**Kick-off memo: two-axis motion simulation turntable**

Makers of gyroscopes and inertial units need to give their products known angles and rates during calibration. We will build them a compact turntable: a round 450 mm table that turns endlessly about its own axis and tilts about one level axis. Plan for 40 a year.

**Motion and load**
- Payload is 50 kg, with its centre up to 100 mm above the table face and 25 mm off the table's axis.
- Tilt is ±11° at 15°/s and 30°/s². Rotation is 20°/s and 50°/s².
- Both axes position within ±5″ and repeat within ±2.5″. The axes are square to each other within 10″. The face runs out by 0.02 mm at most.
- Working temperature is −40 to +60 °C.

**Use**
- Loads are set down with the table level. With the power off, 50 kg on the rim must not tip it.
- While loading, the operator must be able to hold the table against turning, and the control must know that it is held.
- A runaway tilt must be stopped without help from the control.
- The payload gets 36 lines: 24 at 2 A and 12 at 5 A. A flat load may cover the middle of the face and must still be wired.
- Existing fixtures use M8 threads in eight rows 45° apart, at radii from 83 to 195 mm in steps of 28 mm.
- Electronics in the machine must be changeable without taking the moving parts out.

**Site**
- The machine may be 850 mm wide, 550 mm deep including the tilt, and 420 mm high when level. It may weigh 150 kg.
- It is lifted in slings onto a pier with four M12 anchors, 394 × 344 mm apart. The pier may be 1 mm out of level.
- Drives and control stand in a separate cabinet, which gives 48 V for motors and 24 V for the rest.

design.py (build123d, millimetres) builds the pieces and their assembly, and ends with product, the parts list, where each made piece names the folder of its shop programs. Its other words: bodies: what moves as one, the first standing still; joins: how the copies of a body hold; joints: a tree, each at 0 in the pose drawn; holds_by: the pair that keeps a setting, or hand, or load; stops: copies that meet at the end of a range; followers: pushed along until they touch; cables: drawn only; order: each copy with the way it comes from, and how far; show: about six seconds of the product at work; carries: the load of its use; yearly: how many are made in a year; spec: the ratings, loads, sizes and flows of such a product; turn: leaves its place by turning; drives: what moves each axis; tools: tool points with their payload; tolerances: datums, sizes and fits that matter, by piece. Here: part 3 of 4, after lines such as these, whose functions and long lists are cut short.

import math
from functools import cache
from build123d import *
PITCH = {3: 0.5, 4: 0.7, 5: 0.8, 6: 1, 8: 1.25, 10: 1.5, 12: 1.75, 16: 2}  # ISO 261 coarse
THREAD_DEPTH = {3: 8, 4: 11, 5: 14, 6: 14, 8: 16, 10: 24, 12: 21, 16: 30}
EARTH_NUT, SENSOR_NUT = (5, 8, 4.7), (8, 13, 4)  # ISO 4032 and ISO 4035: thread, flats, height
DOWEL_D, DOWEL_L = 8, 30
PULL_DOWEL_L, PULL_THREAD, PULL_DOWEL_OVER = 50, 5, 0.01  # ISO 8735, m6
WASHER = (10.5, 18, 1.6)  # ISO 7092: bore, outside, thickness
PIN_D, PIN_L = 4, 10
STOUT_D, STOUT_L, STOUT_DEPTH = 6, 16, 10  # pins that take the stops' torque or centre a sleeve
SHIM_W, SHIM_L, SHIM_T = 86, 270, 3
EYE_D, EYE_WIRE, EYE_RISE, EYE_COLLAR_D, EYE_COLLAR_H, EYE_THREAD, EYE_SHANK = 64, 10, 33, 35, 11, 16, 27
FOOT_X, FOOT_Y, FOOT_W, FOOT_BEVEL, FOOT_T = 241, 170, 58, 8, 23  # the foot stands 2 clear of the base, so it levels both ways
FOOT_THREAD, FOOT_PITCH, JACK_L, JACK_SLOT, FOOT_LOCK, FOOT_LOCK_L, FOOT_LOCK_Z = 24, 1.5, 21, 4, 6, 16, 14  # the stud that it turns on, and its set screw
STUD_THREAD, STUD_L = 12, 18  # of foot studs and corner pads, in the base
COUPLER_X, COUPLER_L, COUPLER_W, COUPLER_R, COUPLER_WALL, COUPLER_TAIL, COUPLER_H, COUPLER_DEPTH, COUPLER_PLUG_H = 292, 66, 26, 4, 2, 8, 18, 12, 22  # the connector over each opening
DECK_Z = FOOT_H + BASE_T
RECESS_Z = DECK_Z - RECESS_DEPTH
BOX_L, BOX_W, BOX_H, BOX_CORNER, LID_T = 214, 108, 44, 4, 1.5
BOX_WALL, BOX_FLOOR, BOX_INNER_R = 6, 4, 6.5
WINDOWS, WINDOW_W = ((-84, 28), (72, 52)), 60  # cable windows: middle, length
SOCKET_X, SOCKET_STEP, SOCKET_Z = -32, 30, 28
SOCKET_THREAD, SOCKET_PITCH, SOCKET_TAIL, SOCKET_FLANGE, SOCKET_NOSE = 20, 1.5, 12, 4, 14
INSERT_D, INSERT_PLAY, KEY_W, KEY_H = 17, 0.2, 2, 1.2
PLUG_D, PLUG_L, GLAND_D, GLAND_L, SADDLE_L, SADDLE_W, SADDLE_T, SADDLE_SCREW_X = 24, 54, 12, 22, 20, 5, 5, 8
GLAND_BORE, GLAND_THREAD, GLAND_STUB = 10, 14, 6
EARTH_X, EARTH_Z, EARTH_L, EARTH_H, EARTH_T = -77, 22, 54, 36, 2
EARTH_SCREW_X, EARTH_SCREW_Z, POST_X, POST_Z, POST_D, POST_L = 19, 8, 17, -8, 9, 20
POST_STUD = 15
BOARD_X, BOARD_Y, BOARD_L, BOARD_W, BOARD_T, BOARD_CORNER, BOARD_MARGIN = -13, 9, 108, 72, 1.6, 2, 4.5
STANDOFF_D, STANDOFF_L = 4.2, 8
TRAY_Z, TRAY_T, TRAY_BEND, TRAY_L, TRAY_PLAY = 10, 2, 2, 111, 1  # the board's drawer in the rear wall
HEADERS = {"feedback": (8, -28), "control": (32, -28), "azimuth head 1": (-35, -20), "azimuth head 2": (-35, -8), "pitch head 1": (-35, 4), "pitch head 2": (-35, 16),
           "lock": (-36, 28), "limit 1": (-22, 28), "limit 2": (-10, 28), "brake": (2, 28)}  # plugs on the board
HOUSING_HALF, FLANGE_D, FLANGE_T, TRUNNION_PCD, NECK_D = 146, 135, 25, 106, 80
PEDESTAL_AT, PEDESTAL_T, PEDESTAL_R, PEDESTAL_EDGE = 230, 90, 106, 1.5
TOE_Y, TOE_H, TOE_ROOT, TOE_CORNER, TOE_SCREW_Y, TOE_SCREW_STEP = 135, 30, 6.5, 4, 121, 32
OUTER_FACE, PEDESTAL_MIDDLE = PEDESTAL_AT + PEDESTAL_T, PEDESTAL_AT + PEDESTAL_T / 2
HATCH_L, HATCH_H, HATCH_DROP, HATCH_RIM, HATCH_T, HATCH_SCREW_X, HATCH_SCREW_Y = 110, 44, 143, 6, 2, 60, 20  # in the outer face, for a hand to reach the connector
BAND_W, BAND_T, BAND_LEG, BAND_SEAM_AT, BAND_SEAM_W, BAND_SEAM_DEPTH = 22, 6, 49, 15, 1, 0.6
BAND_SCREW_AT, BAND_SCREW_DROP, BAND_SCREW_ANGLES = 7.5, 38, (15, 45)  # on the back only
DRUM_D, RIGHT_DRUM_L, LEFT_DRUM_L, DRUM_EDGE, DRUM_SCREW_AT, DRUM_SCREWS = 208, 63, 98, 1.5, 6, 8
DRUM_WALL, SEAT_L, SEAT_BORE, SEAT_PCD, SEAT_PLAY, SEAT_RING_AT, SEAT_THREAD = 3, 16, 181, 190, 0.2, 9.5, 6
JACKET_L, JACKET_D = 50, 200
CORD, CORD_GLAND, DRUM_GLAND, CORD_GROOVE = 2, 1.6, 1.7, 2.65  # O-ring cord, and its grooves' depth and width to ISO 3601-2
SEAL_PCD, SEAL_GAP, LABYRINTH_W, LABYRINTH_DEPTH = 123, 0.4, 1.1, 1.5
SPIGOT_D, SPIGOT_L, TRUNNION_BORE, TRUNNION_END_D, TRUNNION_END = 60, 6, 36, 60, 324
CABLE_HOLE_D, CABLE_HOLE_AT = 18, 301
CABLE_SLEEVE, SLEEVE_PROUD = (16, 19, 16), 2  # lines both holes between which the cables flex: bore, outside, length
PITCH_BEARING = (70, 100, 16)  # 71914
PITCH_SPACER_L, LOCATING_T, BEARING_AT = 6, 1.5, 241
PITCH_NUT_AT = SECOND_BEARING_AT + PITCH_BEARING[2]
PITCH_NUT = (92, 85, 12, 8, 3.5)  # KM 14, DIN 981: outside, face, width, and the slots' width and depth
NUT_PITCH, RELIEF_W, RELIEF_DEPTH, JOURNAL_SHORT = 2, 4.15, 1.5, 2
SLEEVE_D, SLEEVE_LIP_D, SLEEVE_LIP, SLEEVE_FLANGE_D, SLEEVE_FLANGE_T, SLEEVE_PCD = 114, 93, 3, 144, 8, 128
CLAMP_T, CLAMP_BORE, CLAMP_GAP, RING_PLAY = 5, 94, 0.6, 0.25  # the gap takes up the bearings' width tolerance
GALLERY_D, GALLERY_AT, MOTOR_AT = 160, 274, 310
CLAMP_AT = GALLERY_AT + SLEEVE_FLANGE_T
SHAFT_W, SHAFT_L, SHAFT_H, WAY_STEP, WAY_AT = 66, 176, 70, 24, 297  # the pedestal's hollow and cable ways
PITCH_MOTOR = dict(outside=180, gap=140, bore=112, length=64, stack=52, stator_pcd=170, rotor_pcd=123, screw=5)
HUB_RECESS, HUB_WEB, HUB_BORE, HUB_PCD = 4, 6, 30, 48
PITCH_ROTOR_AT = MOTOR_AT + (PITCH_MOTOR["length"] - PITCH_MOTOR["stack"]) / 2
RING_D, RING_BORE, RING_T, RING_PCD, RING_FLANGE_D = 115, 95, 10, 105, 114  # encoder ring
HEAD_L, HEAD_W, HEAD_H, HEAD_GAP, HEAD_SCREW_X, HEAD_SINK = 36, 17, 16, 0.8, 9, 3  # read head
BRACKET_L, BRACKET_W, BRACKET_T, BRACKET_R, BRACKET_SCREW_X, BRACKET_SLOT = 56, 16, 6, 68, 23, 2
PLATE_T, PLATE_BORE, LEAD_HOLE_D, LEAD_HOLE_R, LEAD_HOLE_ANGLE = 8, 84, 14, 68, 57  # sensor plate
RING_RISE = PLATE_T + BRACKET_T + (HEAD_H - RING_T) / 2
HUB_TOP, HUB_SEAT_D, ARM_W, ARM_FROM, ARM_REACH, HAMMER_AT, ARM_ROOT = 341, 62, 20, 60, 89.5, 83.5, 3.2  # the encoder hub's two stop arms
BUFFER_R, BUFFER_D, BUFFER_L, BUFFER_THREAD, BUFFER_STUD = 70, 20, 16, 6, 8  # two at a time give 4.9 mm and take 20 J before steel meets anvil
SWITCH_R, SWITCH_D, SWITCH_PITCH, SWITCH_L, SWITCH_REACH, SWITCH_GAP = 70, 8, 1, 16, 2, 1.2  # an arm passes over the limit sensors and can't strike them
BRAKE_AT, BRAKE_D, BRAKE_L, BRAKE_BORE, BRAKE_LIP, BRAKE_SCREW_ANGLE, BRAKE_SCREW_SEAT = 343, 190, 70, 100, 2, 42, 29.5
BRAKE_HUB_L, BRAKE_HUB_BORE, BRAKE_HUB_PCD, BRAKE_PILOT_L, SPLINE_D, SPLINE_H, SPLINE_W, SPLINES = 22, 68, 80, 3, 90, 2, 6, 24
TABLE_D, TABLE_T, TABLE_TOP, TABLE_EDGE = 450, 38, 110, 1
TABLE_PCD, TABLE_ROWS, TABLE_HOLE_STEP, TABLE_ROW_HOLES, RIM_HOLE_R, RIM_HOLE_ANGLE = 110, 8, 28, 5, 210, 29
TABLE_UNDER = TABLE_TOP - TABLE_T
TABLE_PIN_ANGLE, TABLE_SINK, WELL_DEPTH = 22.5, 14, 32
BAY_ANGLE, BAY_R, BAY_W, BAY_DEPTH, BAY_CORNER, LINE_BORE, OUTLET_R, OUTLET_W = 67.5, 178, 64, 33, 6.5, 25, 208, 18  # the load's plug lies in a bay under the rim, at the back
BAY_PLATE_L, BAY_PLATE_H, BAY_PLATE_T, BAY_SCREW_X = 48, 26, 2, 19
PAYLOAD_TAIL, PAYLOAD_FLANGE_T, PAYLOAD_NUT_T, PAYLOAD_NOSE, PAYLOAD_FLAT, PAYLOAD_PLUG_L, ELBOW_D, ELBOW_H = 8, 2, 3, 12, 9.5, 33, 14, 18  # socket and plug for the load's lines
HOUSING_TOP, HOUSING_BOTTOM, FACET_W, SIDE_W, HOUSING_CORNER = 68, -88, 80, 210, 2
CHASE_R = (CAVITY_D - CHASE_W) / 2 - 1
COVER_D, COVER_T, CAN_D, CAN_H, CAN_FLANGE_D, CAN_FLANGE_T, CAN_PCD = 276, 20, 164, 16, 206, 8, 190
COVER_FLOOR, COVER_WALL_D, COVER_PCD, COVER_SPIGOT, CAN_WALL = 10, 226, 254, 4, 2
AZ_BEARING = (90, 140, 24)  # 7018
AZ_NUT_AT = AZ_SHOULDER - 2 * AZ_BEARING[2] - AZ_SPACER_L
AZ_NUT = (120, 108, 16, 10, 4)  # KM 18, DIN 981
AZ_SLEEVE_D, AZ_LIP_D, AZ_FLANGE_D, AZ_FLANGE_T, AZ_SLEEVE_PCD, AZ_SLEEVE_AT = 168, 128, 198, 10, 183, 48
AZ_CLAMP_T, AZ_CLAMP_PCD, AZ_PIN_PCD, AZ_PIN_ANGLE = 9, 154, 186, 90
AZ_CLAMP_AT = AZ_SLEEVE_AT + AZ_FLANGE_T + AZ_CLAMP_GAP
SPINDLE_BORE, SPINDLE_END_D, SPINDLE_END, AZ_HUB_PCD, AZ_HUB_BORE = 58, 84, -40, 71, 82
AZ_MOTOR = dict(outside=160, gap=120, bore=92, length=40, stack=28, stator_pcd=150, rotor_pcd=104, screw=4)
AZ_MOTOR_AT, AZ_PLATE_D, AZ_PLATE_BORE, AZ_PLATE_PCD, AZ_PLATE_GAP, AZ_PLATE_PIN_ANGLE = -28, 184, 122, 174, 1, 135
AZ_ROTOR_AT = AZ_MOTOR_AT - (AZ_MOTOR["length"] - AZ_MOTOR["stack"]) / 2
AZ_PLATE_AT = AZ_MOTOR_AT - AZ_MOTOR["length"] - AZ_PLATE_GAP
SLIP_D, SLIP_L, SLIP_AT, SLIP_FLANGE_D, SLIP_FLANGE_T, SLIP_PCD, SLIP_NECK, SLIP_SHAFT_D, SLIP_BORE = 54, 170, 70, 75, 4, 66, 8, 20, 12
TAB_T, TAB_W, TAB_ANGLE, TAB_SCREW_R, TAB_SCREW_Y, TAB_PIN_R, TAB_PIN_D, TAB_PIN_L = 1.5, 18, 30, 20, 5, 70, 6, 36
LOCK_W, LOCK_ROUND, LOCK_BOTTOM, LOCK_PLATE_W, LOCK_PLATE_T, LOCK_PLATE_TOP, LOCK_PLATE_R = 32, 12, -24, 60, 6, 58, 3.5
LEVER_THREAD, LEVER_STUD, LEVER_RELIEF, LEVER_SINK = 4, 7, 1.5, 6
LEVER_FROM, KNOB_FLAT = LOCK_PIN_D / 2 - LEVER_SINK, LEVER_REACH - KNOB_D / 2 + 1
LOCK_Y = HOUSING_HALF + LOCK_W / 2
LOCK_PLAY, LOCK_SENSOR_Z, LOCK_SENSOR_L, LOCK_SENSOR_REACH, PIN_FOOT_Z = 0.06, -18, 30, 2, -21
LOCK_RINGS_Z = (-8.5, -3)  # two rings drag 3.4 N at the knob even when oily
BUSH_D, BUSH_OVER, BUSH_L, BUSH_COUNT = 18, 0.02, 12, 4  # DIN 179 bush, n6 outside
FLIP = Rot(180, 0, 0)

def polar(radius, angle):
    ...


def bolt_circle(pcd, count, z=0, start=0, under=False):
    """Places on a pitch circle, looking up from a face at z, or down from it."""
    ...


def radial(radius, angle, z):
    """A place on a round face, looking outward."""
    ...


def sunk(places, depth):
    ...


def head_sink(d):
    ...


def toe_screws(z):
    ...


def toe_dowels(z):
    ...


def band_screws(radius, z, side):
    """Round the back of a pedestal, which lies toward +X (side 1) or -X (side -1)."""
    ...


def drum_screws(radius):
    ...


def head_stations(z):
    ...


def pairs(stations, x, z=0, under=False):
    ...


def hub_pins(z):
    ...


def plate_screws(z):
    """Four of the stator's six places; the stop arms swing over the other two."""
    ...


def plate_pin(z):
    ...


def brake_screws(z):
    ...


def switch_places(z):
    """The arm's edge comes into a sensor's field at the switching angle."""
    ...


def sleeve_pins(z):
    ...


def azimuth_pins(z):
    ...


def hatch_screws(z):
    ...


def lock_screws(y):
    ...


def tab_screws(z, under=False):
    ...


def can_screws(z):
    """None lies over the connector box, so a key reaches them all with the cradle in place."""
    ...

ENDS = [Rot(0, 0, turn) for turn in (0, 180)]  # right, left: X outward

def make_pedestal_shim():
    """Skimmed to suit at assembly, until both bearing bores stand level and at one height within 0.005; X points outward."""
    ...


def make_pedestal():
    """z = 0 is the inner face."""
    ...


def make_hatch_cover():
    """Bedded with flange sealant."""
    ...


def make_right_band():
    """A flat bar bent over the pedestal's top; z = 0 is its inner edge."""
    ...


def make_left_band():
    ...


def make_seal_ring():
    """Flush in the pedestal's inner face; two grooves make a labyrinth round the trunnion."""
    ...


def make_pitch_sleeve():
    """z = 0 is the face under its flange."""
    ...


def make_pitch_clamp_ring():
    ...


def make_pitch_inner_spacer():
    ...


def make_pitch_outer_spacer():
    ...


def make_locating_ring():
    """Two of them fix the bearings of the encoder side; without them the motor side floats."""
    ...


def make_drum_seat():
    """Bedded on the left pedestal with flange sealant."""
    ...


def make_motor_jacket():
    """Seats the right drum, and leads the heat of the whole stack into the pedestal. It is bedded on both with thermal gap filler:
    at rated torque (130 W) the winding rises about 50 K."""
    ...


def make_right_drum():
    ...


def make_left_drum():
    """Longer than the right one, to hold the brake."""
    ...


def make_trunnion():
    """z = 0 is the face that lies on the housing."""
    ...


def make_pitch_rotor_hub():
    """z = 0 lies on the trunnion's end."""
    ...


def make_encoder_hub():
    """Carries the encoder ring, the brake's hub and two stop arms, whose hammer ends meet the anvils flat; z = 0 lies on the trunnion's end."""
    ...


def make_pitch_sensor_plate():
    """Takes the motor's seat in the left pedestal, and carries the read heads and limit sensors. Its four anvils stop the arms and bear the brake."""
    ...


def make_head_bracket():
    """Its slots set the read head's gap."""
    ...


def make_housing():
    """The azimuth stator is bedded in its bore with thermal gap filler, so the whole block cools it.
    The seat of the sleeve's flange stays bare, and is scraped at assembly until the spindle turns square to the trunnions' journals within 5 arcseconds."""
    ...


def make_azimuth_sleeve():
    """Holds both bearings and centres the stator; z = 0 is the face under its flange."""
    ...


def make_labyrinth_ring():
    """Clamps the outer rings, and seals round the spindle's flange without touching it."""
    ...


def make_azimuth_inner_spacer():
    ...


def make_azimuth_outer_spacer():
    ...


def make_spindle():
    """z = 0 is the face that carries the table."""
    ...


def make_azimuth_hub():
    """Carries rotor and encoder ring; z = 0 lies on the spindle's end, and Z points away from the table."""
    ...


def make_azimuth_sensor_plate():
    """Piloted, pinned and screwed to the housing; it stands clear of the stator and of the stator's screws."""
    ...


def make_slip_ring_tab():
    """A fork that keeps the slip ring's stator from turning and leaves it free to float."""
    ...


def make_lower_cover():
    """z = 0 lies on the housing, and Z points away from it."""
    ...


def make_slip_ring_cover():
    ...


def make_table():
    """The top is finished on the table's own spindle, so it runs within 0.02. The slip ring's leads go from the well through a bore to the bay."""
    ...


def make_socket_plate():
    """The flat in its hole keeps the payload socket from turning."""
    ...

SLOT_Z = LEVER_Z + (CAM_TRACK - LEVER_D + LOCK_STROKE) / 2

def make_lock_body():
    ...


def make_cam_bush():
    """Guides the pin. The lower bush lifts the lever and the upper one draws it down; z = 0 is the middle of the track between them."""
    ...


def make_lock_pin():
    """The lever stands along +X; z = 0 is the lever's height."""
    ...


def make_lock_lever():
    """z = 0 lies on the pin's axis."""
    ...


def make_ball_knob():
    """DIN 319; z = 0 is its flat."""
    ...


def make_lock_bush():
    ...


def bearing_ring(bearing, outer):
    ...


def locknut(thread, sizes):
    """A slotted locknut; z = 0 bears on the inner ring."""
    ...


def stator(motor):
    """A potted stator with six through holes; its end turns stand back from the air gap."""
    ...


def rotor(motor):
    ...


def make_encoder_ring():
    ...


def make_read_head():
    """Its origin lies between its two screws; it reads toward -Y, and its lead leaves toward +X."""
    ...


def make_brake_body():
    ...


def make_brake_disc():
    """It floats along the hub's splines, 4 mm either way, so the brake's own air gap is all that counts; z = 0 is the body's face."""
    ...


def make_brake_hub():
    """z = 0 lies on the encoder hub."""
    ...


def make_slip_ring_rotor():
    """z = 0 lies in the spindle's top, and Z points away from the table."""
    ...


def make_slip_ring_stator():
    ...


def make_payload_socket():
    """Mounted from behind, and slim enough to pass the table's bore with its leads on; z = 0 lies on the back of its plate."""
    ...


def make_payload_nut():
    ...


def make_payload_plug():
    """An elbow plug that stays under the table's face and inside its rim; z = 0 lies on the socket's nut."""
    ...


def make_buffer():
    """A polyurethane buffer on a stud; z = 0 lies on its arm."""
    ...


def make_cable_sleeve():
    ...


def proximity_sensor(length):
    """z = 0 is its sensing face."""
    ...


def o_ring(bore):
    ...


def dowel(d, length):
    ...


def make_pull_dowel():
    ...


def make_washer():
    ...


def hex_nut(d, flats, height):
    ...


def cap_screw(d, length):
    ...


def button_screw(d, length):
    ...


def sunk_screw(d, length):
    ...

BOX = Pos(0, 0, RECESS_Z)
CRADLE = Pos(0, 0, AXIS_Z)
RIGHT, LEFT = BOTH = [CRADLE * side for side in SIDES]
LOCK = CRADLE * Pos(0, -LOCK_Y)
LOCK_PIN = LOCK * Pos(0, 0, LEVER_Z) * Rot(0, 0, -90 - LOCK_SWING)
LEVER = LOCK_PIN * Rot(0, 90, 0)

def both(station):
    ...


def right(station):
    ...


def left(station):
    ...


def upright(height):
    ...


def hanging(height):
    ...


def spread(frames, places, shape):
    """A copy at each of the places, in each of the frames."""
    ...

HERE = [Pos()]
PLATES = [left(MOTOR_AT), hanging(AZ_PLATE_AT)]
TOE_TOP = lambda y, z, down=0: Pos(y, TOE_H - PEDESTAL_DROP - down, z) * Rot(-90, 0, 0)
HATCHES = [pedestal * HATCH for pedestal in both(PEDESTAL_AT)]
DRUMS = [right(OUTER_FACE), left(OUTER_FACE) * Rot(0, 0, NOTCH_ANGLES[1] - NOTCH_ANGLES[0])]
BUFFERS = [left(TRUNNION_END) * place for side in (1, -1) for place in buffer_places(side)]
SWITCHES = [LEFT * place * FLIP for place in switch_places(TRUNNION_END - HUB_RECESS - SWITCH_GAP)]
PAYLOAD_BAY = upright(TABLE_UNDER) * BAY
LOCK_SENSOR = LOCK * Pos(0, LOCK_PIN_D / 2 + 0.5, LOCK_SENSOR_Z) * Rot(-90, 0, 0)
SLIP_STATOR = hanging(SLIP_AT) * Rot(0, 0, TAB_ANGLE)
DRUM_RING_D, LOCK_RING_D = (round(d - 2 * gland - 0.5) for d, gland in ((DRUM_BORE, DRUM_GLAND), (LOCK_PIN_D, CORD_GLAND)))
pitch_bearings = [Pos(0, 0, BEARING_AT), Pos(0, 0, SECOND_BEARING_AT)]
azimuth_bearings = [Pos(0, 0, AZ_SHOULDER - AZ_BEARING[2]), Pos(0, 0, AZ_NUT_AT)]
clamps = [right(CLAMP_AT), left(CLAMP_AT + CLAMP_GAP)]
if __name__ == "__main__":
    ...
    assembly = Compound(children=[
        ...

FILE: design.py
        *spread(ENDS, [Pos(PEDESTAL_MIDDLE, 0, DECK_Z)], make_pedestal_shim()),  # Pedestal shim
        *spread(both(PEDESTAL_AT), HERE, make_pedestal()),  # Pedestal
        *spread(HATCHES, HERE, make_hatch_cover()),  # Hatch cover
        *spread(HATCHES, hatch_screws(HATCH_T), button_screw(3, 8)),  # Hatch screw
        *spread(both(PEDESTAL_AT), [TOE_TOP(y, z) for y, z in toe_screws(PEDESTAL_T / 2)], make_washer()),  # Pedestal washer
        *spread(both(PEDESTAL_AT), [TOE_TOP(y, z, -WASHER[2]) for y, z in toe_screws(PEDESTAL_T / 2)], cap_screw(10, 55)),  # Pedestal screw
        *spread(both(PEDESTAL_AT), [TOE_TOP(y, z, TOE_H + SHIM_T + DOWEL_L / 2) for y, z in toe_dowels(PEDESTAL_T / 2)], make_pull_dowel()),  # Pedestal dowel
        right(OUTER_FACE - BAND_W) * make_right_band(),  # Right band-1
        left(OUTER_FACE - BAND_W) * make_left_band(),  # Left band-1
        *[frame * place * sunk_screw(3, 12) for frame, side in zip(both(OUTER_FACE - BAND_W), (1, -1)) for place in sunk(band_screws(PEDESTAL_R + BAND_T, BAND_SCREW_AT, side), 0.05)],  # Band screw
        *spread(both(PEDESTAL_AT), HERE, make_seal_ring()),  # Seal ring
        *spread(both(PEDESTAL_AT), sunk(bolt_circle(SEAL_PCD, 6, under=True), 0.05), sunk_screw(4, 12)),  # Seal ring screw
        *spread(both(GALLERY_AT), sleeve_pins(-STOUT_DEPTH), dowel(STOUT_D, STOUT_L)),  # Pitch sleeve pin
        *spread(both(GALLERY_AT), HERE, make_pitch_sleeve()),  # Pitch sleeve
        *spread(both(CLAMP_AT), bolt_circle(SLEEVE_PCD, 6, -head_sink(5), 30), cap_screw(5, 12)),  # Pitch sleeve screw
        *spread(BOTH, pitch_bearings, bearing_ring(PITCH_BEARING, True)),  # Pitch bearing outer ring
        *spread(BOTH, pitch_bearings, bearing_ring(PITCH_BEARING, False)),  # Pitch bearing inner ring
        *spread(both(BEARING_AT + PITCH_BEARING[2]), HERE, make_pitch_outer_spacer()),  # Pitch outer spacer
        *spread(both(BEARING_AT + PITCH_BEARING[2]), HERE, make_pitch_inner_spacer()),  # Pitch inner spacer
        *spread([left(BEARING_AT - LOCATING_T), left(PITCH_NUT_AT)], HERE, make_locating_ring()),  # Locating ring
        *spread(both(PITCH_NUT_AT), HERE, locknut(PITCH_BEARING[0], PITCH_NUT)),  # Pitch locknut
        *spread(clamps, HERE, make_pitch_clamp_ring()),  # Pitch clamp ring
        *spread(clamps, bolt_circle(SLEEVE_PCD, 6, CLAMP_T), cap_screw(4, 12)),  # Pitch clamp screw
        *spread(both(HOUSING_HALF), HERE, make_trunnion()),  # Trunnion
        *spread(both(HOUSING_HALF), bolt_circle(TRUNNION_PCD, 6, FLANGE_T), cap_screw(10, 45)),  # Trunnion screw
        *spread(both(HOUSING_HALF), bolt_circle(TRUNNION_PCD, 1, -DOWEL_L / 2, 90), dowel(DOWEL_D, DOWEL_L)),  # Trunnion dowel
        *spread(BOTH, [radial(TRUNNION_END_D / 2 + SLEEVE_PROUD, 270, CABLE_HOLE_AT)], make_cable_sleeve()),  # Cable sleeve
        *spread(BOTH, [radial(GALLERY_D / 2 - SLEEVE_PROUD, 270, WAY_AT) * FLIP], make_cable_sleeve()),  # Way sleeve
        *spread(both(TRUNNION_END), hub_pins(-STOUT_DEPTH), dowel(STOUT_D, STOUT_L)),  # Pitch hub pin
        *spread(both(TRUNNION_END), bolt_circle(HUB_PCD, 6, HUB_WEB), cap_screw(6, 16)),  # Pitch hub screw
        right(MOTOR_AT) * stator(PITCH_MOTOR),  # Pitch stator-1
        *spread(right(MOTOR_AT), bolt_circle(PITCH_MOTOR["stator_pcd"], 6, PITCH_MOTOR["length"]), cap_screw(5, 75)),  # Pitch stator screw
        right(PITCH_ROTOR_AT) * rotor(PITCH_MOTOR),  # Pitch rotor-1
        right(TRUNNION_END) * make_pitch_rotor_hub(),  # Pitch rotor hub-1
        *spread(right(PITCH_ROTOR_AT), bolt_circle(PITCH_MOTOR["rotor_pcd"], 6, under=True), cap_screw(5, 60)),  # Pitch rotor screw
        left(MOTOR_AT) * make_pitch_sensor_plate(),  # Pitch sensor plate-1
        *spread(left(MOTOR_AT), plate_pin(-STOUT_DEPTH), dowel(STOUT_D, STOUT_L)),  # Sensor plate pin
        *spread(left(MOTOR_AT), plate_screws(PLATE_T), cap_screw(5, 20)),  # Sensor plate screw
        *spread(BUFFERS, HERE, make_buffer()),  # Buffer
        *spread(SWITCHES, HERE, proximity_sensor(SWITCH_L)),  # Limit sensor
        *spread(LEFT, [place * FLIP for place in switch_places(MOTOR_AT)], hex_nut(*SENSOR_NUT)),  # Limit sensor nut
        left(TRUNNION_END) * make_encoder_hub(),  # Encoder hub-1
        *spread(PLATES, [Pos(0, 0, RING_RISE)], make_encoder_ring()),  # Encoder ring
        *spread(PLATES, bolt_circle(RING_PCD, 6, RING_RISE + RING_T, 30), cap_screw(3, 16)),  # Encoder ring screw
        *spread(PLATES, head_stations(PLATE_T), make_head_bracket()),  # Head bracket
        *spread(PLATES, pairs(head_stations(PLATE_T), BRACKET_SCREW_X, BRACKET_T), cap_screw(3, 12)),  # Bracket screw
        *spread(PLATES, head_stations(PLATE_T + BRACKET_T), make_read_head()),  # Encoder read head
        *spread(PLATES, pairs(head_stations(PLATE_T + BRACKET_T), HEAD_SCREW_X, HEAD_H - HEAD_SINK), cap_screw(3, 18)),  # Read head screw
        left(BRAKE_AT) * make_brake_body(),  # Brake body-1
        left(BRAKE_AT) * make_brake_disc(),  # Brake disc-1
        left(HUB_TOP) * make_brake_hub(),  # Brake hub-1
        *spread(left(HUB_TOP), bolt_circle(BRAKE_HUB_PCD, 6, BRAKE_HUB_L), cap_screw(5, 30)),  # Brake hub screw
        *spread(left(BRAKE_AT), brake_screws(BRAKE_SCREW_SEAT), cap_screw(5, 75)),  # Brake screw
        right(OUTER_FACE) * make_motor_jacket(),  # Motor jacket-1
        *spread(right(OUTER_FACE), bolt_circle(SEAT_PCD, 6, JACKET_L), cap_screw(4, 60)),  # Motor jacket screw
        left(OUTER_FACE) * make_drum_seat(),  # Drum seat-1
        *spread(left(OUTER_FACE), bolt_circle(SEAT_PCD, 6, SEAT_L), cap_screw(4, 25)),  # Drum seat screw
        *spread(both(OUTER_FACE + SEAT_RING_AT + CORD_GROOVE / 2), HERE, o_ring(DRUM_RING_D)),  # Drum O-ring
        DRUMS[0] * make_right_drum(),  # Right drum-1
        DRUMS[1] * make_left_drum(),  # Left drum-1
        *spread(both(OUTER_FACE), drum_screws(DRUM_D / 2), button_screw(3, 8)),  # Drum screw
        CRADLE * make_housing(),  # Housing-1
        *spread(upright(AZ_SLEEVE_AT), azimuth_pins(-STOUT_DEPTH), dowel(STOUT_D, STOUT_L)),  # Azimuth sleeve pin
        upright(AZ_SLEEVE_AT) * make_azimuth_sleeve(),  # Azimuth sleeve-1
        *spread(upright(AZ_SLEEVE_AT), bolt_circle(AZ_SLEEVE_PCD, 8, AZ_FLANGE_T - head_sink(6), 22.5), cap_screw(6, 16)),  # Azimuth sleeve screw, thread lock
        *spread(CRADLE, azimuth_bearings, bearing_ring(AZ_BEARING, True)),  # Azimuth bearing outer ring
        *spread(CRADLE, azimuth_bearings, bearing_ring(AZ_BEARING, False)),  # Azimuth bearing inner ring
        upright(AZ_NUT_AT + AZ_BEARING[2]) * make_azimuth_outer_spacer(),  # Azimuth outer spacer-1
        upright(AZ_NUT_AT + AZ_BEARING[2]) * make_azimuth_inner_spacer(),  # Azimuth inner spacer-1
        upright(AZ_CLAMP_AT) * make_labyrinth_ring(),  # Labyrinth ring-1
        *spread(upright(AZ_CLAMP_AT), bolt_circle(AZ_CLAMP_PCD, 8, AZ_CLAMP_T - head_sink(5)), cap_screw(5, 12)),  # Labyrinth ring screw, thread lock
        upright(TABLE_UNDER) * make_spindle(),  # Spindle-1
        hanging(AZ_NUT_AT) * locknut(AZ_BEARING[0], AZ_NUT),  # Azimuth locknut-1
        hanging(AZ_MOTOR_AT) * stator(AZ_MOTOR),  # Azimuth stator-1
        hanging(AZ_PLATE_AT) * make_azimuth_sensor_plate(),  # Azimuth sensor plate-1
        *spread(hanging(AZ_PLATE_AT), bolt_circle(AZ_PLATE_PCD, 1, -PIN_L / 2, AZ_PLATE_PIN_ANGLE), dowel(PIN_D, PIN_L)),  # Azimuth plate pin
        *spread(hanging(AZ_PLATE_AT), bolt_circle(AZ_PLATE_PCD, 6, PLATE_T, 30), cap_screw(4, 16)),  # Azimuth plate screw
        *spread(hanging(AZ_MOTOR_AT), bolt_circle(AZ_MOTOR["stator_pcd"], 6, AZ_MOTOR["length"]), cap_screw(5, 50)),  # Azimuth stator screw
        hanging(SPINDLE_END) * make_azimuth_hub(),  # Azimuth hub-1
        hanging(AZ_ROTOR_AT) * rotor(AZ_MOTOR),  # Azimuth rotor-1
        *spread(hanging(AZ_ROTOR_AT), bolt_circle(AZ_MOTOR["rotor_pcd"], 6, under=True), cap_screw(4, 35)),  # Azimuth rotor screw
        *spread(hanging(SPINDLE_END), bolt_circle(AZ_HUB_PCD, 1, -PIN_L / 2, 90), dowel(PIN_D, PIN_L)),  # Azimuth hub pin
        *spread(hanging(SPINDLE_END), bolt_circle(AZ_HUB_PCD, 6, HUB_WEB), cap_screw(5, 16)),  # Azimuth hub screw
        hanging(SLIP_AT) * make_slip_ring_rotor(),  # Slip ring rotor-1
        SLIP_STATOR * make_slip_ring_stator(),  # Slip ring stator-1
        *spread(hanging(SLIP_AT), bolt_circle(SLIP_PCD, 3, -SLIP_FLANGE_T, under=True), cap_screw(3, 8)),  # Slip ring screw
        *spread(hanging(AZ_PLATE_AT), bolt_circle(2 * TAB_PIN_R, 1, 0, TAB_ANGLE), dowel(TAB_PIN_D, TAB_PIN_L)),  # Tab pin
        SLIP_STATOR * Pos(0, 0, SLIP_L) * make_slip_ring_tab(),  # Slip ring tab-1
        *spread(SLIP_STATOR, tab_screws(SLIP_L + TAB_T), cap_screw(3, 8)),  # Tab screw
        hanging(HOUSING_BOTTOM) * make_lower_cover(),  # Lower cover-1
        *spread(hanging(HOUSING_BOTTOM), bolt_circle(COVER_PCD, 8, 6, 22.5), cap_screw(5, 16)),  # Lower cover screw
        hanging(HOUSING_BOTTOM - COVER_T) * make_slip_ring_cover(),  # Slip ring cover-1
        *spread(hanging(HOUSING_BOTTOM - COVER_T), can_screws(CAN_FLANGE_T), cap_screw(6, 16)),  # Slip ring cover screw
        LOCK * make_lock_body(),  # Lock body-1
        *spread(LOCK * Pos(0, 0, SLOT_Z), [Pos(), Rot(0, 180, 0)], make_cam_bush()),  # Cam bush
        *spread(LOCK, lock_screws(LOCK_W / 2 - LOCK_PLATE_T), cap_screw(5, 16)),  # Lock screw
        LOCK_SENSOR * proximity_sensor(LOCK_SENSOR_L),  # Lock sensor-1
        LOCK_PIN * make_lock_pin(),  # Lock pin-1
        *spread(LOCK, [Pos(0, 0, z) for z in LOCK_RINGS_Z], o_ring(LOCK_RING_D)),  # Lock O-ring

        LEVER * make_lock_lever(),  # Lock lever-1
        LEVER * Pos(0, 0, KNOB_FLAT) * make_ball_knob(),  # Ball knob-1
        upright(TABLE_UNDER) * make_table(),  # Table-1
        *spread(upright(TABLE_UNDER), bolt_circle(TABLE_PCD, 1, -PIN_L / 2, TABLE_PIN_ANGLE), dowel(PIN_D, PIN_L)),  # Table pin
        *spread(upright(TABLE_TOP), bolt_circle(TABLE_PCD, TABLE_ROWS, -TABLE_SINK), cap_screw(6, 35)),  # Table screw
        *spread(upright(TABLE_UNDER), bolt_circle(2 * LOCK_Y, BUSH_COUNT), make_lock_bush()),  # Lock bush
        PAYLOAD_BAY * make_socket_plate(),  # Socket plate-1
        PAYLOAD_BAY * make_payload_socket(),  # Payload socket-1
        PAYLOAD_BAY * Pos(0, 0, BAY_PLATE_T) * make_payload_nut(),  # Payload socket nut-1
        PAYLOAD_BAY * Pos(0, 0, BAY_PLATE_T + PAYLOAD_NUT_T) * make_payload_plug(),  # Payload plug-1
        *spread(PAYLOAD_BAY, pairs(HERE, BAY_SCREW_X, BAY_PLATE_T), cap_screw(3, 8)),  # Socket plate screw
    ])


# ================================================================ Wiring
def run(frame, bend, *stops):
    """A cable's way: straight between the corners, and bent to that radius round each. A stop is a corner in the frame, or the name of the body that carries what follows."""
    points, body = [], None
    for stop in stops:
        if isinstance(stop, str):
            body = stop
        elif isinstance(stop, Location):
            frame = stop
        else:
            points.append((body, (frame * Pos(*stop)).position))
    ways = [(b[1] - a[1]).normalized() for a, b in zip(points, points[1:])]
    through = [(*points[0], ways[0])]
    for (body, corner), before, after in zip(points[1:], ways, ways[1:]):
        turn = math.radians(before.get_angle(after))
        if turn < 0.01:
            through.append((body, corner, after))
            continue
        back = bend * math.tan(turn / 2)
        middle = corner + (after - before).normalized() * bend * (1 / math.cos(turn / 2) - 1)
        through += [(body, corner - before * back, before), (body, middle, (before + after).normalized()), (body, corner + after * back, after)]
    through.append((*points[-1], ways[-1]))
    kept = [p for k, p in enumerate(through) if k == 0 or (p[1] - through[k - 1][1]).length > 1]
    return [[body, [round(v, 2) for v in point], [round(v, 3) for v in way]] for body, point, way in kept]


def cable(d, finish, *stops):
    return {"d": d, "finish": finish, "through": run(Pos(), 3.3 * d, *stops)}


WORLD = Pos()
SOCKET_BACK = -BOX_W / 2 + SOCKET_TAIL
BOARD_TOP = RECESS_Z + TRAY_Z + STANDOFF_L + BOARD_T
WIRE_Z, THIN_WIRE_Z = RECESS_Z + BOX_H - 7, RECESS_Z + BOX_H - 2.5  # the leads cross the board in two layers under the lid
SIGNAL_X, POWER_X = WINDOWS[0][0], WINDOWS[1][0]


def to_socket(k, y, high=0, aside=0):
    x, z = SOCKET_X + k * SOCKET_STEP + aside, RECESS_Z + SOCKET_Z + high
    return (x, y, z), (x, SOCKET_BACK, z)


def on_board(name, z=BOARD_TOP):
    return BOARD_X + HEADERS[name][0], BOARD_Y + HEADERS[name][1], z


def to_board(name, z, window_y):
    """Along the duct, up into the box and onto its plug."""
    layer = WIRE_Z if "head" in name else THIN_WIRE_Z
    return z, (SIGNAL_X, window_y, z), (SIGNAL_X, window_y, layer), on_board(name, layer), on_board(name)


def coupled(d, finish, lead, foot, onward):
    """Two cables: a lead that comes down a pedestal to its plug at foot, and the base's wire from the socket down to a height in the duct, and onward."""
    return [cable(d, finish, *lead, WORLD, (*foot, DECK_Z + COUPLER_H + COUPLER_PLUG_H)), cable(d, finish, "frame", (*foot, DECK_Z - COUPLER_TAIL), (*foot, onward[0]), *onward[1:])]


def from_cradle(side, place, radius):
    """Up a chase beside the azimuth stator, along the right (1) or left (-1) trunnion, out of its cross hole and into the pedestal's middle way."""
    across, along = place
    return (CRADLE, (side * radius, side * across, -30), (side * radius, side * across, BORE_RISE + along), BOTH[side < 0], (across, BORE_RISE + along, CABLE_HOLE_AT + along),
            (across, -TRUNNION_END_D / 2 - 6, CABLE_HOLE_AT + along), "frame", (across, -GALLERY_D / 2 + 6, WAY_AT + along))


def under_way(side, place, way=0):
    """Where a cable stands that comes down a pedestal's middle way, or the one to either side."""
    return side * (WAY_AT + place[1]), side * (way * WAY_STEP + place[0])


def to_payload_socket(side, z, y, aside):
    """From the right (1) or left (-1), up the box's left window to the first socket: two looms, one over the other."""
    return [(z + side * k, (SIGNAL_X + 3 + k, y, z + side * k), (SIGNAL_X + 3 + k, y, RECESS_Z + SOCKET_Z - k), *to_socket(0, y, -k, aside)) for k in (0.6 * LOOM_D, -0.6 * LOOM_D)]


def payload_signals(k, place, onward):
    """From the slip ring's stator through the left side; k is 1 for the inner of the two looms, and -1 for the outer."""
    lead = ("cradle", hanging(SLIP_AT - SLIP_L), (-18, -3 * k, 0), (-18, -3 * k, 18), (-50, -3 * k, 18), (-78, -3 * k, -10), CRADLE, (3 * k - CHASE_R, -place[0], -84), *from_cradle(-1, place, CHASE_R - 3 * k))
    return coupled(LOOM_D, "grey rubber", lead, under_way(-1, place), onward)


def payload_power(k, place, onward):
    """From the slip ring's stator through the right side, and along the duct to the box's left window."""
    y, (z, *rest) = 3 * k - 7, onward
    lead = ("cradle", hanging(SLIP_AT - SLIP_L), (18, y, 0), (18, y, 18), (50, y, 18), (78, y + 5, -10), CRADLE, (CHASE_R + 7, place[0], -84), *from_cradle(1, place, CHASE_R + 7))
    return coupled(LOOM_D, "grey rubber", lead, under_way(1, place), (z, (200, rest[0][1], z), *rest))


def round_gallery(side, radius, station, first, across):
    """From the angle first round the gallery, on the side of +X (1) or -X (-1), and into that side's way."""
    arc = [polar(radius, angle) for angle in range(first, -31, -30)]
    return *[(side * x, y, station) for x, y in arc], (side * across, -GALLERY_D / 2 + 20, station)


def limit_lead(k, station):
    x, y, _ = switch_places(0)[k].position
    return "frame", SWITCHES[k], (0, 0, SWITCH_L), LEFT, (x, y, station)


LOOM_D = 4.5  # twelve wires of 0.2 mm2, or six of 0.5 mm2
BORE_RISE, BUNDLE, POWER_BUNDLE = 5, [polar(4.6, 72 * k) for k in range(5)], [(0, 3.5), (-2.6, -3), (2.6, -3)]  # where the cables lie in the left and the right sleeve
HEAD_LEAD = (HEAD_L / 2, BRACKET_R, PLATE_T + BRACKET_T + HEAD_H - 4)
LEAD_X, LEAD_Y = polar(LEAD_HOLE_R, LEAD_HOLE_ANGLE)

# Supply rails, all from the control cabinet, which also holds the mains fuse, the two servo drives, the safety relay and the emergency stop:
#   48 V, 8 A, 21 A peak   pitch drive   -> socket E -> right pedestal -> pitch stator, its earth and its thermistor (4 x 2.5 + 2 x 0.14 mm2)
#   48 V, 4 A, 10 A peak   azimuth drive -> socket D -> right pedestal and trunnion -> azimuth stator, its earth and its thermistor (4 x 1 + 2 x 0.14 mm2)
#   24 V, 0.4 A            control supply -> socket C -> board: fuse, two 5 V converters, three sensors
#   24 V, 2.5 A            two contacts of the safety relay -> socket C -> board: fuse, and a switch that the pitch drive's brake output closes
#                          once the servo holds -> left pedestal -> brake coil. Either one drops the brake against a 33 V clamp,
#                          in a time to be measured. Half a second after the brake opens, the switch chops its supply to 12 V
#   5 V, 2 x 0.5 A         board -> two read heads on each axis; their BiSS lines pass the board to socket B and the drives
#   24 V signals           each limit sensor -> board -> socket C -> the pitch drive's limit input for that direction, so the axis can always be driven back;
#                          lock sensor -> board -> socket C -> the azimuth drive's enable, so a locked table still tilts
#   36 payload lines       fused in the cabinet -> socket A -> 24 x 2 A by the left side, 12 x 5 A by the right -> slip ring -> socket under the table's rim
# The emergency stop is of category 1: both drives ramp down, the brake closes, and then the relay cuts the drives and shorts the windings, which
# damps the table. A drive that trips, or passes twice its top speed, drops the brake at once.
# Every lead ends at a keyed plug in its pedestal, so the base is wired and closed before the cradle comes, and either comes off without cutting a wire.
CABLES = [
    *coupled(8, "orange rubber", ("frame", RIGHT, (72, 18, MOTOR_AT), (68, -22, WAY_AT), (WAY_STEP, -48, WAY_AT)), under_way(1, (0, 0), 1), (40, (POWER_X + 16, 12, 40), *to_socket(4, 12))),
    *coupled(6, "orange rubber", ("cradle", CRADLE, (AZ_MOTOR["outside"] / 2, 0, -60), (CHASE_R - 2, 0, -60), *from_cradle(1, POWER_BUNDLE[0], CHASE_R - 2)), under_way(1, POWER_BUNDLE[0]),
             (30, (POWER_X - 14, 0, 30), *to_socket(3, 0))),
    *[part for k, place, onward in zip((1, -1), BUNDLE[2:], to_payload_socket(-1, 35, -22, 2.5)) for part in payload_signals(k, place, onward)],
    *[part for k, place, onward in zip((1, -1), POWER_BUNDLE[1:], to_payload_socket(1, 45, -27, -2.5)) for part in payload_power(k, place, onward)],
    *[cable(LOOM_D, "grey rubber", "table", PAYLOAD_BAY, (x, SLIP_AT + SLIP_FLANGE_T - TABLE_UNDER - TABLE_T / 2, -BAY_R - back), (x, y, -BAY_R - back), (x, y, -PAYLOAD_TAIL))
      for x in (-3, 3) for y, back in ((-1, 9), (4, 14))],
    *coupled(4, "black rubber", ("cradle", hanging(AZ_PLATE_AT), HEAD_LEAD, (40, BRACKET_R, HEAD_LEAD[2]), (40, 92, 12), (-20, 102, 8), (-80, 70, 8), CRADLE, (-CHASE_R - 2, -BUNDLE[4][0], -82),
                                 *from_cradle(-1, BUNDLE[4], CHASE_R + 2)), under_way(-1, BUNDLE[4]), to_board("azimuth head 1", 54, -9)),
    *coupled(4, "black rubber", ("cradle", hanging(AZ_PLATE_AT) * Rot(0, 0, 180), HEAD_LEAD, (50, BRACKET_R, HEAD_LEAD[2]), (88, 42, 16), CRADLE, (7 - CHASE_R, -BUNDLE[1][0], -84),
                                 *from_cradle(-1, BUNDLE[1], CHASE_R - 7)), under_way(-1, BUNDLE[1]), to_board("azimuth head 2", 43, 1)),
    *coupled(3, "black rubber", ("cradle", LOCK_SENSOR, (0, 0, LOCK_SENSOR_L), CRADLE, *[(0, -CHASE_R - 2, z) for z in (LOCK_SENSOR_Z, -84)], (-55, -92, -84), (-94, -52, -84), (-CHASE_R - 4, -BUNDLE[0][0], -84),
                                 *from_cradle(-1, BUNDLE[0], CHASE_R + 4)), under_way(-1, BUNDLE[0]), to_board("lock", 48, 25)),
    *coupled(4, "black rubber", ("frame", left(MOTOR_AT), HEAD_LEAD, (LEAD_X - 2, LEAD_Y + 3, HEAD_LEAD[2]), LEFT, (LEAD_X - 2, LEAD_Y + 1, WAY_AT + 2), *round_gallery(1, 54, WAY_AT + 2, 30, WAY_STEP - 3)),
             under_way(-1, (-3, 2), 1), to_board("pitch head 1", 48.5, 6)),
    *coupled(4, "black rubber", ("frame", left(MOTOR_AT) * Rot(0, 0, 180), HEAD_LEAD, (LEAD_X - 2, LEAD_Y + 3, HEAD_LEAD[2]), LEFT, (2 - LEAD_X, -LEAD_Y - 1, WAY_AT - 1), (-WAY_STEP - 3, -GALLERY_D / 2, WAY_AT - 1)),
             under_way(-1, (-3, -1), -1), to_board("pitch head 2", 42, 10.5)),
    *coupled(2.5, "black rubber", (*limit_lead(0, WAY_AT - 3), *round_gallery(1, 75, WAY_AT - 3, 0, WAY_STEP + 4)), under_way(-1, (4, -3), 1), to_board("limit 1", 28, 21.5)),
    *coupled(2.5, "black rubber", (*limit_lead(1, WAY_AT - 3), (WAY_STEP, -GALLERY_D / 2 + 24, WAY_AT - 3)), under_way(-1, (0, -3), 1), to_board("limit 2", 57, 18)),
    *coupled(3, "red rubber", ("frame", LEFT, (-LEAD_X, LEAD_Y, BRAKE_AT), (-LEAD_X, LEAD_Y, WAY_AT + 3), *round_gallery(-1, 68, WAY_AT + 3, 30, WAY_STEP - 3)), under_way(-1, (3, 3), -1), to_board("brake", 36, 14.5)),
    *[cable(2.5, "grey rubber", "frame", *reversed(to_socket(k, on_board(name)[1], 4, aside)), on_board(name)) for k, name, aside in ((1, "feedback", -3), (2, "control", -5))],
    cable(2.5, "green rubber", "frame", BOX, (EARTH_X + POST_X + 3, -46, 10.5), (SOCKET_X + 3 * SOCKET_STEP, -46, 10.5), (SOCKET_X + 3 * SOCKET_STEP, -46, SOCKET_Z - INSERT_D / 2)),
]


# ================================================================ Product
def numbered(piece, first, last=None):
    """The names of copies 1 to first, or first to last."""
    return [f"{piece}-{k}" for k in (range(first, last + 1) if last else range(1, first + 1))]


def half(piece, count, side):
    """The copies on the right (0) or left (1) side, or on the pitch (0) or azimuth (1) axis."""
    return numbered(piece, side * count + 1, side * count + count)


def put(copies, way=None, travel=80):
    step = {"put": [copies] if isinstance(copies, str) else copies}
    return step if way is None else {**step, "from": [round(v, 5) for v in way], "travel": travel}


def outward(place):
    return tuple(Plane(place).z_dir)


def made(folder, material, finish):
    return {"folder": folder, "material": material, "finish": finish}


def bought(name, finish, material=None, grams=None, *threads):
    facts = {"bought": name, "finish": finish, "material": material, "grams": grams, "threads": list(threads)}
    return {key: value for key, value in facts.items() if value}


def thread(male, d, pitch, start, end, x=0, y=0):
    return {"male": male, "d": d, "pitch": pitch, "from": [x, y, start], "to": [x, y, end]}


ALUMINIUM, SHEET, ALLOY, C45, BEARING_STEEL = "aluminium 6061-T6", "aluminium 5052-H32", "alloy steel 42CrMo4", "steel C45", "bearing steel 100Cr6"
BLACK, CLEAR, BLACK_STEEL = "#1e2024 anodised aluminium", "aluminium", "blackened steel"
ABOVE, BELOW, FRONT, BEHIND = (0, 0, 1), (0, 0, -1), (0, -1, 0), (0, 1, 0)
OUT = [(1, 0, 0), (-1, 0, 0)]
# Every screw that turns or swings with the table or the cradle, the locknuts, the lock's lever and knob and its sensor go in with medium thread lock.
# The brake hub screws and pitch hub screws are of grade 12.9, as they pass the brake's 240 N m by friction.
SCREWS = {
    "ISO4762 M3x8": ["Board screw", "Tray screw", "Slip ring screw", "Tab screw", "Socket plate screw"], "ISO4762 M3x12": ["Bracket screw"], "ISO4762 M3x16": ["Encoder ring screw"], "ISO4762 M3x18": ["Read head screw"],
    "ISO4762 M4x12": ["Box screw", "Pedestal socket screw", "Pitch clamp screw"], "ISO4762 M4x16": ["Azimuth plate screw"], "ISO4762 M4x25": ["Drum seat screw"], "ISO4762 M4x35": ["Azimuth rotor screw"],
    "ISO4762 M4x60": ["Motor jacket screw"], "ISO4762 M5x12": ["Pitch sleeve screw", "Labyrinth ring screw, thread lock"], "ISO4762 M5x16": ["Azimuth hub screw", "Lower cover screw", "Lock screw"],
    "ISO4762 M5x20": ["Sensor plate screw"], "ISO4762 M5x30": ["Brake hub screw"], "ISO4762 M5x50": ["Azimuth stator screw"], "ISO4762 M5x60": ["Pitch rotor screw"], "ISO4762 M5x75": ["Pitch stator screw", "Brake screw"],
    "ISO4762 M6x16": ["Pitch hub screw", "Azimuth sleeve screw, thread lock", "Slip ring cover screw"], "ISO4762 M6x35": ["Table screw"], "ISO4762 M10x45": ["Trunnion screw"], "ISO4762 M10x55": ["Pedestal screw"],
    "ISO7380 M3x8": ["Earth plate screw", "Lid screw", "Drum screw", "Hatch screw"], "ISO7380 M4x10": ["Duct screw"], "ISO10642 M3x12": ["Band screw"], "ISO10642 M4x12": ["Seal ring screw"],
}
DOWELS = {f"ISO2338 {DOWEL_D}x{DOWEL_L}": ["Trunnion dowel"], f"ISO2338 {PIN_D}x{PIN_L}": ["Azimuth hub pin", "Azimuth plate pin", "Table pin"], f"ISO2338 {TAB_PIN_D}x{TAB_PIN_L}": ["Tab pin"],
          f"ISO2338 {STOUT_D}x{STOUT_L}": ["Pitch hub pin", "Pitch sleeve pin", "Azimuth sleeve pin", "Sensor plate pin"]}
PITCH_BEARING_NAME = "angular contact ball bearing 71914 AC P4, 70 x 100 x 16, of a matched DB pair with light preload, 200 N"
AZ_BEARING_NAME = "angular contact ball bearing 7018 AC P4, 90 x 140 x 24, of a matched DB pair with light preload, 450 N"
PITCH_MOTOR_NAME, AZ_MOTOR_NAME = "frameless torque motor 180 x 64, 48 V, 35 N m, with thermistor", "frameless torque motor 160 x 40, 48 V, 12 N m, with thermistor"
BRAKE_NAME = "spring-applied twin-disc brake 24 V 60 W 240 N m, with splined hub"  # holds the rated load let go all at once on the rim: 220 N m
SLIP_NAME = "through-bore slip ring 54 x 170, 36 ways: 24 x 2 A, 12 x 5 A"
COUPLER_NAME, PAYLOAD_NAME = "modular rectangular connector, keyed and latched, crimp contacts of 5 A to 40 A", "round rear-mount socket M20 with ring nut and elbow plug, keyed, 37 pins, 5 A"
CONNECTORS = {"A": ("Signal", "37 pins, 5 A"), "B": ("Signal", "19 pins, 3 A"), "C": ("Signal", "8 pins, 5 A"), "D": ("Power", "motor power, 4 + 2 pins, 30 A"), "E": ("Power", "motor power, 4 + 2 pins, 30 A")}
SOCKET_THREADS = thread(True, SOCKET_THREAD, SOCKET_PITCH, 0, -BOX_WALL), thread(True, SOCKET_THREAD, 1, SOCKET_FLANGE, SOCKET_FLANGE + SOCKET_NOSE)
PLUG_THREADS = thread(False, SOCKET_THREAD, 1, 0, SOCKET_NOSE + 1), thread(False, GLAND_THREAD, 1, PLUG_L, PLUG_L - GLAND_STUB - 2)
STUD = thread(True, STUD_THREAD, PITCH[STUD_THREAD], RELIEF_W, STUD_L)


def bearing_step(kind, k, way):
    return put([f"{kind} bearing outer ring-{k}", f"{kind} bearing inner ring-{k}"], way, 120)


def head_steps(axis, way):
    """Encoder ring, brackets and read heads of the pitch (0) or azimuth (1) axis."""
    return [put(half(piece, count, axis), way) for piece, count in (("Encoder ring", 1), ("Encoder ring screw", 6), ("Head bracket", 2), ("Bracket screw", 4), ("Encoder read head", 2), ("Read head screw", 4))]


def pedestal_steps(side):
    way, inward, name = OUT[side], OUT[1 - side], ("right", "left")[side]
    band_places = [both(0)[side] * p for p in band_screws(PEDESTAL_R, 0, 1 - 2 * side)]
    return [
        {"group": f"{name} pedestal", "steps": [
            put(f"Pedestal-{side + 1}"), put(f"Way sleeve-{side + 1}", ABOVE, 20), put(f"Seal ring-{side + 1}", inward), put(half("Seal ring screw", 6, side), inward), put(half("Pitch sleeve pin", 3, side), way),
            put(f"Pitch sleeve-{side + 1}", way, 100), put(half("Pitch sleeve screw", 6, side), way), put(f"{name.title()} band-1", way), *[put(screw, outward(place)) for screw, place in zip(half("Band screw", 3, side), band_places)]]},
        put(f"@{name} pedestal", way, 120), *[put("Locating ring-1", way, 120)] * side,
        bearing_step("Pitch", 2 * side + 1, way), put([f"Pitch outer spacer-{side + 1}", f"Pitch inner spacer-{side + 1}"], way, 120), bearing_step("Pitch", 2 * side + 2, way),
        put(f"Pitch locknut-{side + 1}", way), *[put("Locating ring-2", way)] * side, put(f"Pitch clamp ring-{side + 1}", way), put(half("Pitch clamp screw", 6, side), way), put(half("Pitch hub pin", 3, side), way),
        put(f"Cable sleeve-{side + 1}", BELOW, 20)]


def seat_steps(side):
    way, seat = OUT[side], ("Motor jacket", "Drum seat")[side]
    return [{"group": seat.lower(), "steps": [put(f"{seat}-1"), put(f"Drum O-ring-{side + 1}", way, 50)]}, put(f"@{seat.lower()}", way), put(numbered(f"{seat} screw", 6), way)]


def closing_steps(side):
    """The drum, then the plug through the hatch, and the hatch's cover."""
    way = OUT[side]
    return [put(("Right drum-1", "Left drum-1")[side], way, 110), *[put(screw, outward(BOTH[side] * place), 12) for screw, place in zip(half("Drum screw", DRUM_SCREWS, side), drum_screws(DRUM_D / 2))],
            {"put": [f"Pedestal plug-{side + 1}"], "path": [[0, 0, COUPLER_DEPTH + 1], [60 * way[0], 0, 0]]}, put(f"Hatch cover-{side + 1}", way, 20), put(half("Hatch screw", 4, side), way, 20)]


def motor_steps(axis, hub, way, inward):
    """Stator and rotor go in as they are sold, with foil in the air gap; the foil is drawn once both are screwed fast."""
    return [{"group": f"{axis.lower()} motor", "steps": [put(f"{hub}-1"), put([f"{axis} stator-1", f"{axis} rotor-1"], inward), put(numbered(f"{axis} rotor screw", 6), inward)]},
            put(f"@{axis.lower()} motor", way), put(numbered(f"{axis} hub screw", 6), way), put(numbered(f"{axis} stator screw", 6), way, 100)]


def spacer_limits(radius, length):
    return {"datums": [[radius, 0, 0]], "features": [{"at": [radius, 0, length], "place": 0.004}]}


product = {
    "name": "Two-axis motion simulation turntable",
    "yearly": 40,
    "pieces": {
        "Base": made("base", ALUMINIUM, "black paint"),
        "Duct cover": made("duct_cover", SHEET, BLACK),
        "Foot stud": {**made("foot_stud", C45, BLACK_STEEL), "threads": [STUD, thread(True, FOOT_THREAD, FOOT_PITCH, 0, -JACK_L)]},
        "Levelling foot": {**made("levelling_foot", C45, BLACK_STEEL), "threads": [thread(False, FOOT_THREAD, FOOT_PITCH, 0, FOOT_T)]},
        "Corner pad": {**made("corner_pad", C45, BLACK_STEEL), "threads": [STUD]},
        "Connector box": made("connector_box", ALUMINIUM, BLACK),
        "Box lid": made("box_lid", SHEET, BLACK),
        "Board tray": made("board_tray", SHEET, BLACK),
        "Earth plate": made("earth_plate", "stainless steel 304", BLACK_STEEL),
        "Junction board": made("junction_board", "FR4", "green plastic"),
        "Pedestal shim": made("pedestal_shim", SHEET, BLACK),
        "Pedestal": made("pedestal", ALUMINIUM, BLACK),
        "Hatch cover": made("hatch_cover", SHEET, BLACK),
        "Right band": made("right_band", "aluminium 6063-T6", BLACK),
        "Left band": made("left_band", "aluminium 6063-T6", BLACK),
        "Seal ring": made("seal_ring", ALUMINIUM, BLACK),
        "Pitch sleeve": made("pitch_sleeve", ALLOY, "steel"),
        "Pitch outer spacer": made("pitch_outer_spacer", BEARING_STEEL, "steel"),
        "Pitch inner spacer": made("pitch_inner_spacer", BEARING_STEEL, "steel"),
        "Locating ring": made("locating_ring", "spring steel", "steel"),
        "Pitch clamp ring": made("pitch_clamp_ring", C45, BLACK_STEEL),
        "Trunnion": made("trunnion", ALLOY, BLACK_STEEL),
        "Pitch rotor hub": made("pitch_rotor_hub", C45, BLACK_STEEL),
        "Pitch sensor plate": made("pitch_sensor_plate", ALUMINIUM, CLEAR),
        "Encoder hub": made("encoder_hub", C45, BLACK_STEEL),
        "Head bracket": made("head_bracket", ALUMINIUM, CLEAR),
        "Motor jacket": made("motor_jacket", ALUMINIUM, CLEAR),
        "Drum seat": made("drum_seat", ALUMINIUM, CLEAR),
        "Right drum": made("right_drum", ALUMINIUM, BLACK),
        "Left drum": made("left_drum", ALUMINIUM, BLACK),
        "Housing": made("housing", ALUMINIUM, BLACK),
        "Azimuth sleeve": made("azimuth_sleeve", ALLOY, "steel"),
        "Azimuth outer spacer": made("azimuth_outer_spacer", BEARING_STEEL, "steel"),
        "Azimuth inner spacer": made("azimuth_inner_spacer", BEARING_STEEL, "steel"),
        "Labyrinth ring": made("labyrinth_ring", C45, BLACK_STEEL),
        "Spindle": made("spindle", ALLOY, BLACK_STEEL),
        "Azimuth sensor plate": made("azimuth_sensor_plate", ALUMINIUM, CLEAR),
        "Azimuth hub": made("azimuth_hub", C45, BLACK_STEEL),
        "Slip ring tab": made("slip_ring_tab", "stainless steel 304", "stainless steel"),
        "Lower cover": made("lower_cover", ALUMINIUM, BLACK),
        "Slip ring cover": made("slip_ring_cover", ALUMINIUM, BLACK),
        "Lock body": made("lock_body", ALUMINIUM, BLACK),
        "Cam bush": made("cam_bush", "cast iron", BLACK_STEEL),
        "Lock pin": {**made("lock_pin", "stainless steel 420", "stainless steel"), "threads": [{"male": False, "d": LEVER_THREAD, "pitch": PITCH[LEVER_THREAD], "from": [LEVER_FROM, 0, 0], "to": [LEVER_FROM - LEVER_STUD - LEVER_RELIEF, 0, 0]}]},
        "Lock lever": {**made("lock_lever", "stainless steel 420", "stainless steel"), "threads": [thread(True, LEVER_THREAD, PITCH[LEVER_THREAD], LEVER_FROM - LEVER_STUD, LEVER_FROM - LEVER_RELIEF)]},
        "Table": made("table", ALUMINIUM, BLACK),
        "Socket plate": made("socket_plate", SHEET, BLACK),
        "Pitch stator": bought(PITCH_MOTOR_NAME, "copper", "steel", 3900),
        "Pitch rotor": bought(PITCH_MOTOR_NAME, "steel", "steel", 2100),
        "Azimuth stator": bought(AZ_MOTOR_NAME, "copper", "steel", 2000),
        "Azimuth rotor": bought(AZ_MOTOR_NAME, "steel", "steel", 950),
        "Pitch bearing outer ring": bought(PITCH_BEARING_NAME, "steel", BEARING_STEEL, 170),
        "Pitch bearing inner ring": bought(PITCH_BEARING_NAME, "steel", BEARING_STEEL, 170),
        "Azimuth bearing outer ring": bought(AZ_BEARING_NAME, "steel", BEARING_STEEL, 560),
        "Azimuth bearing inner ring": bought(AZ_BEARING_NAME, "steel", BEARING_STEEL, 590),
        "Pitch locknut": bought("locknut KM 14, M70 x 2", "steel", "steel", 240, thread(False, PITCH_BEARING[0], NUT_PITCH, 0, PITCH_NUT[2])),
        "Azimuth locknut": bought("locknut KM 18, M90 x 2", "steel", "steel", 550, thread(False, AZ_BEARING[0], NUT_PITCH, 0, AZ_NUT[2])),
        "Encoder ring": bought("absolute encoder ring 115 x 95 x 10", "stainless steel", "stainless steel 304", 230),
        "Encoder read head": bought("absolute encoder read head, 26 bit BiSS, 5 V 0.25 A, -40 to +80 C", "grey paint", "aluminium", 18),
        "Brake body": bought(BRAKE_NAME, "zinc steel", "steel", 9400),
        "Brake disc": bought(BRAKE_NAME, "steel", "steel", 300),
        "Brake hub": bought(BRAKE_NAME, "steel", "steel", 540),
        "Slip ring rotor": bought(SLIP_NAME, "stainless steel", "stainless steel 304", 300),
        "Slip ring stator": bought(SLIP_NAME, "gold", "aluminium", 500, *[thread(False, 3, PITCH[3], SLIP_L, SLIP_L - THREAD_DEPTH[3], TAB_SCREW_R, y) for y in (-TAB_SCREW_Y, TAB_SCREW_Y)]),
        **{name: bought(f"inductive proximity sensor M8 x 1, {length} long, {reach} mm, PNP {kind}, 24 V 0.2 A", "stainless steel", "stainless steel 304", grams, thread(True, SWITCH_D, SWITCH_PITCH, 0, length))
           for name, length, reach, kind, grams in (("Limit sensor", SWITCH_L, SWITCH_REACH, "normally closed", 6), ("Lock sensor", LOCK_SENSOR_L, LOCK_SENSOR_REACH, "normally open", 12))},
        "Buffer": bought(f"polyurethane buffer {BUFFER_D} x {BUFFER_L}, 90 Shore A, on an M{BUFFER_THREAD} stud", "black rubber", "TPU", 10, thread(True, BUFFER_THREAD, PITCH[BUFFER_THREAD], 0, -BUFFER_STUD)),
        "Foot set screw": bought(f"brass-tipped set screw M{FOOT_LOCK} x {FOOT_LOCK_L}", BLACK_STEEL, "steel", 3, thread(True, FOOT_LOCK, PITCH[FOOT_LOCK], 2, FOOT_LOCK_L)),
        "Pedestal dowel": bought(f"pull dowel ISO 8735 {DOWEL_D} m6 x {PULL_DOWEL_L}", "steel", "steel", 19),
        "Pedestal washer": bought("washer ISO 7092 10", BLACK_STEEL, "steel", 2),
        "Lock bush": bought("hardened bush DIN 179 A 12 x 12", "steel", BEARING_STEEL, 13),
        "Ball knob": bought("ball knob DIN 319 16 M4", "stainless steel", "stainless steel 304", 15, thread(False, LEVER_THREAD, PITCH[LEVER_THREAD], 0, LEVER_STUD + 2)),
        "Lifting eye": bought("lifting eye bolt M16", BLACK_STEEL, "steel", 220, thread(True, EYE_THREAD, PITCH[EYE_THREAD], 0, -EYE_SHANK)),
        **{f"{kind} socket {code}": bought(f"round panel socket M20 x 1.5, keyed {code}, {ways}", BLACK_STEEL, "aluminium", 25, *SOCKET_THREADS) for code, (kind, ways) in CONNECTORS.items()},
        **{f"Plug {code}": bought(f"round cable plug 24 mm, keyed {code}, {ways}", BLACK, "aluminium", 45, *PLUG_THREADS) for code, (kind, ways) in CONNECTORS.items()},
        "Plug gland": bought(f"cable gland M{GLAND_THREAD} x 1 with saddle clamp, for cable to {GLAND_BORE} mm", "chrome", "brass", 12, thread(True, GLAND_THREAD, 1, 0, -GLAND_STUB)),
        "Pedestal socket": bought(COUPLER_NAME, "grey plastic", "PC", 70),
        "Pedestal plug": bought(COUPLER_NAME, "grey plastic", "PC", 70),
        "Payload socket": bought(PAYLOAD_NAME, "chrome", "aluminium", 14, thread(True, SOCKET_THREAD, 1, 0, BAY_PLATE_T + PAYLOAD_NUT_T + PAYLOAD_NOSE)),
        "Payload socket nut": bought(PAYLOAD_NAME, "chrome", "aluminium", 1, thread(False, SOCKET_THREAD, 1, 0, PAYLOAD_NUT_T)),
        "Payload plug": bought(PAYLOAD_NAME, BLACK, "aluminium", 25, thread(False, SOCKET_THREAD, 1, 0, PAYLOAD_NOSE + 1)),
        "Earth post": bought("earth terminal post M5", "black plastic", "brass", 10, thread(True, 5, PITCH[5], 0, -POST_STUD)),
        "Earth nut": {"bought": "ISO4032 M5"},
        "Limit sensor nut": {"bought": "ISO4035 M8x1"},
        **{name: bought(f"silicone tube {CABLE_SLEEVE[1]} x {CABLE_SLEEVE[0]}, {CABLE_SLEEVE[2]} long", "black rubber", "silicone", 2) for name in ("Cable sleeve", "Way sleeve")},
        "Standoff": {"bought": f"STANDOFF M3x{STANDOFF_L}"},
        **{name: {"bought": f"ORING {bore}x{CORD}", "material": "silicone"} for name, bore in (("Drum O-ring", DRUM_RING_D), ("Lock O-ring", LOCK_RING_D))},
        **{name: {"bought": size, "finish": BLACK_STEEL} for size, names in SCREWS.items() for name in names},
        **{name: {"bought": size} for size, names in DOWELS.items() for name in names},
    },
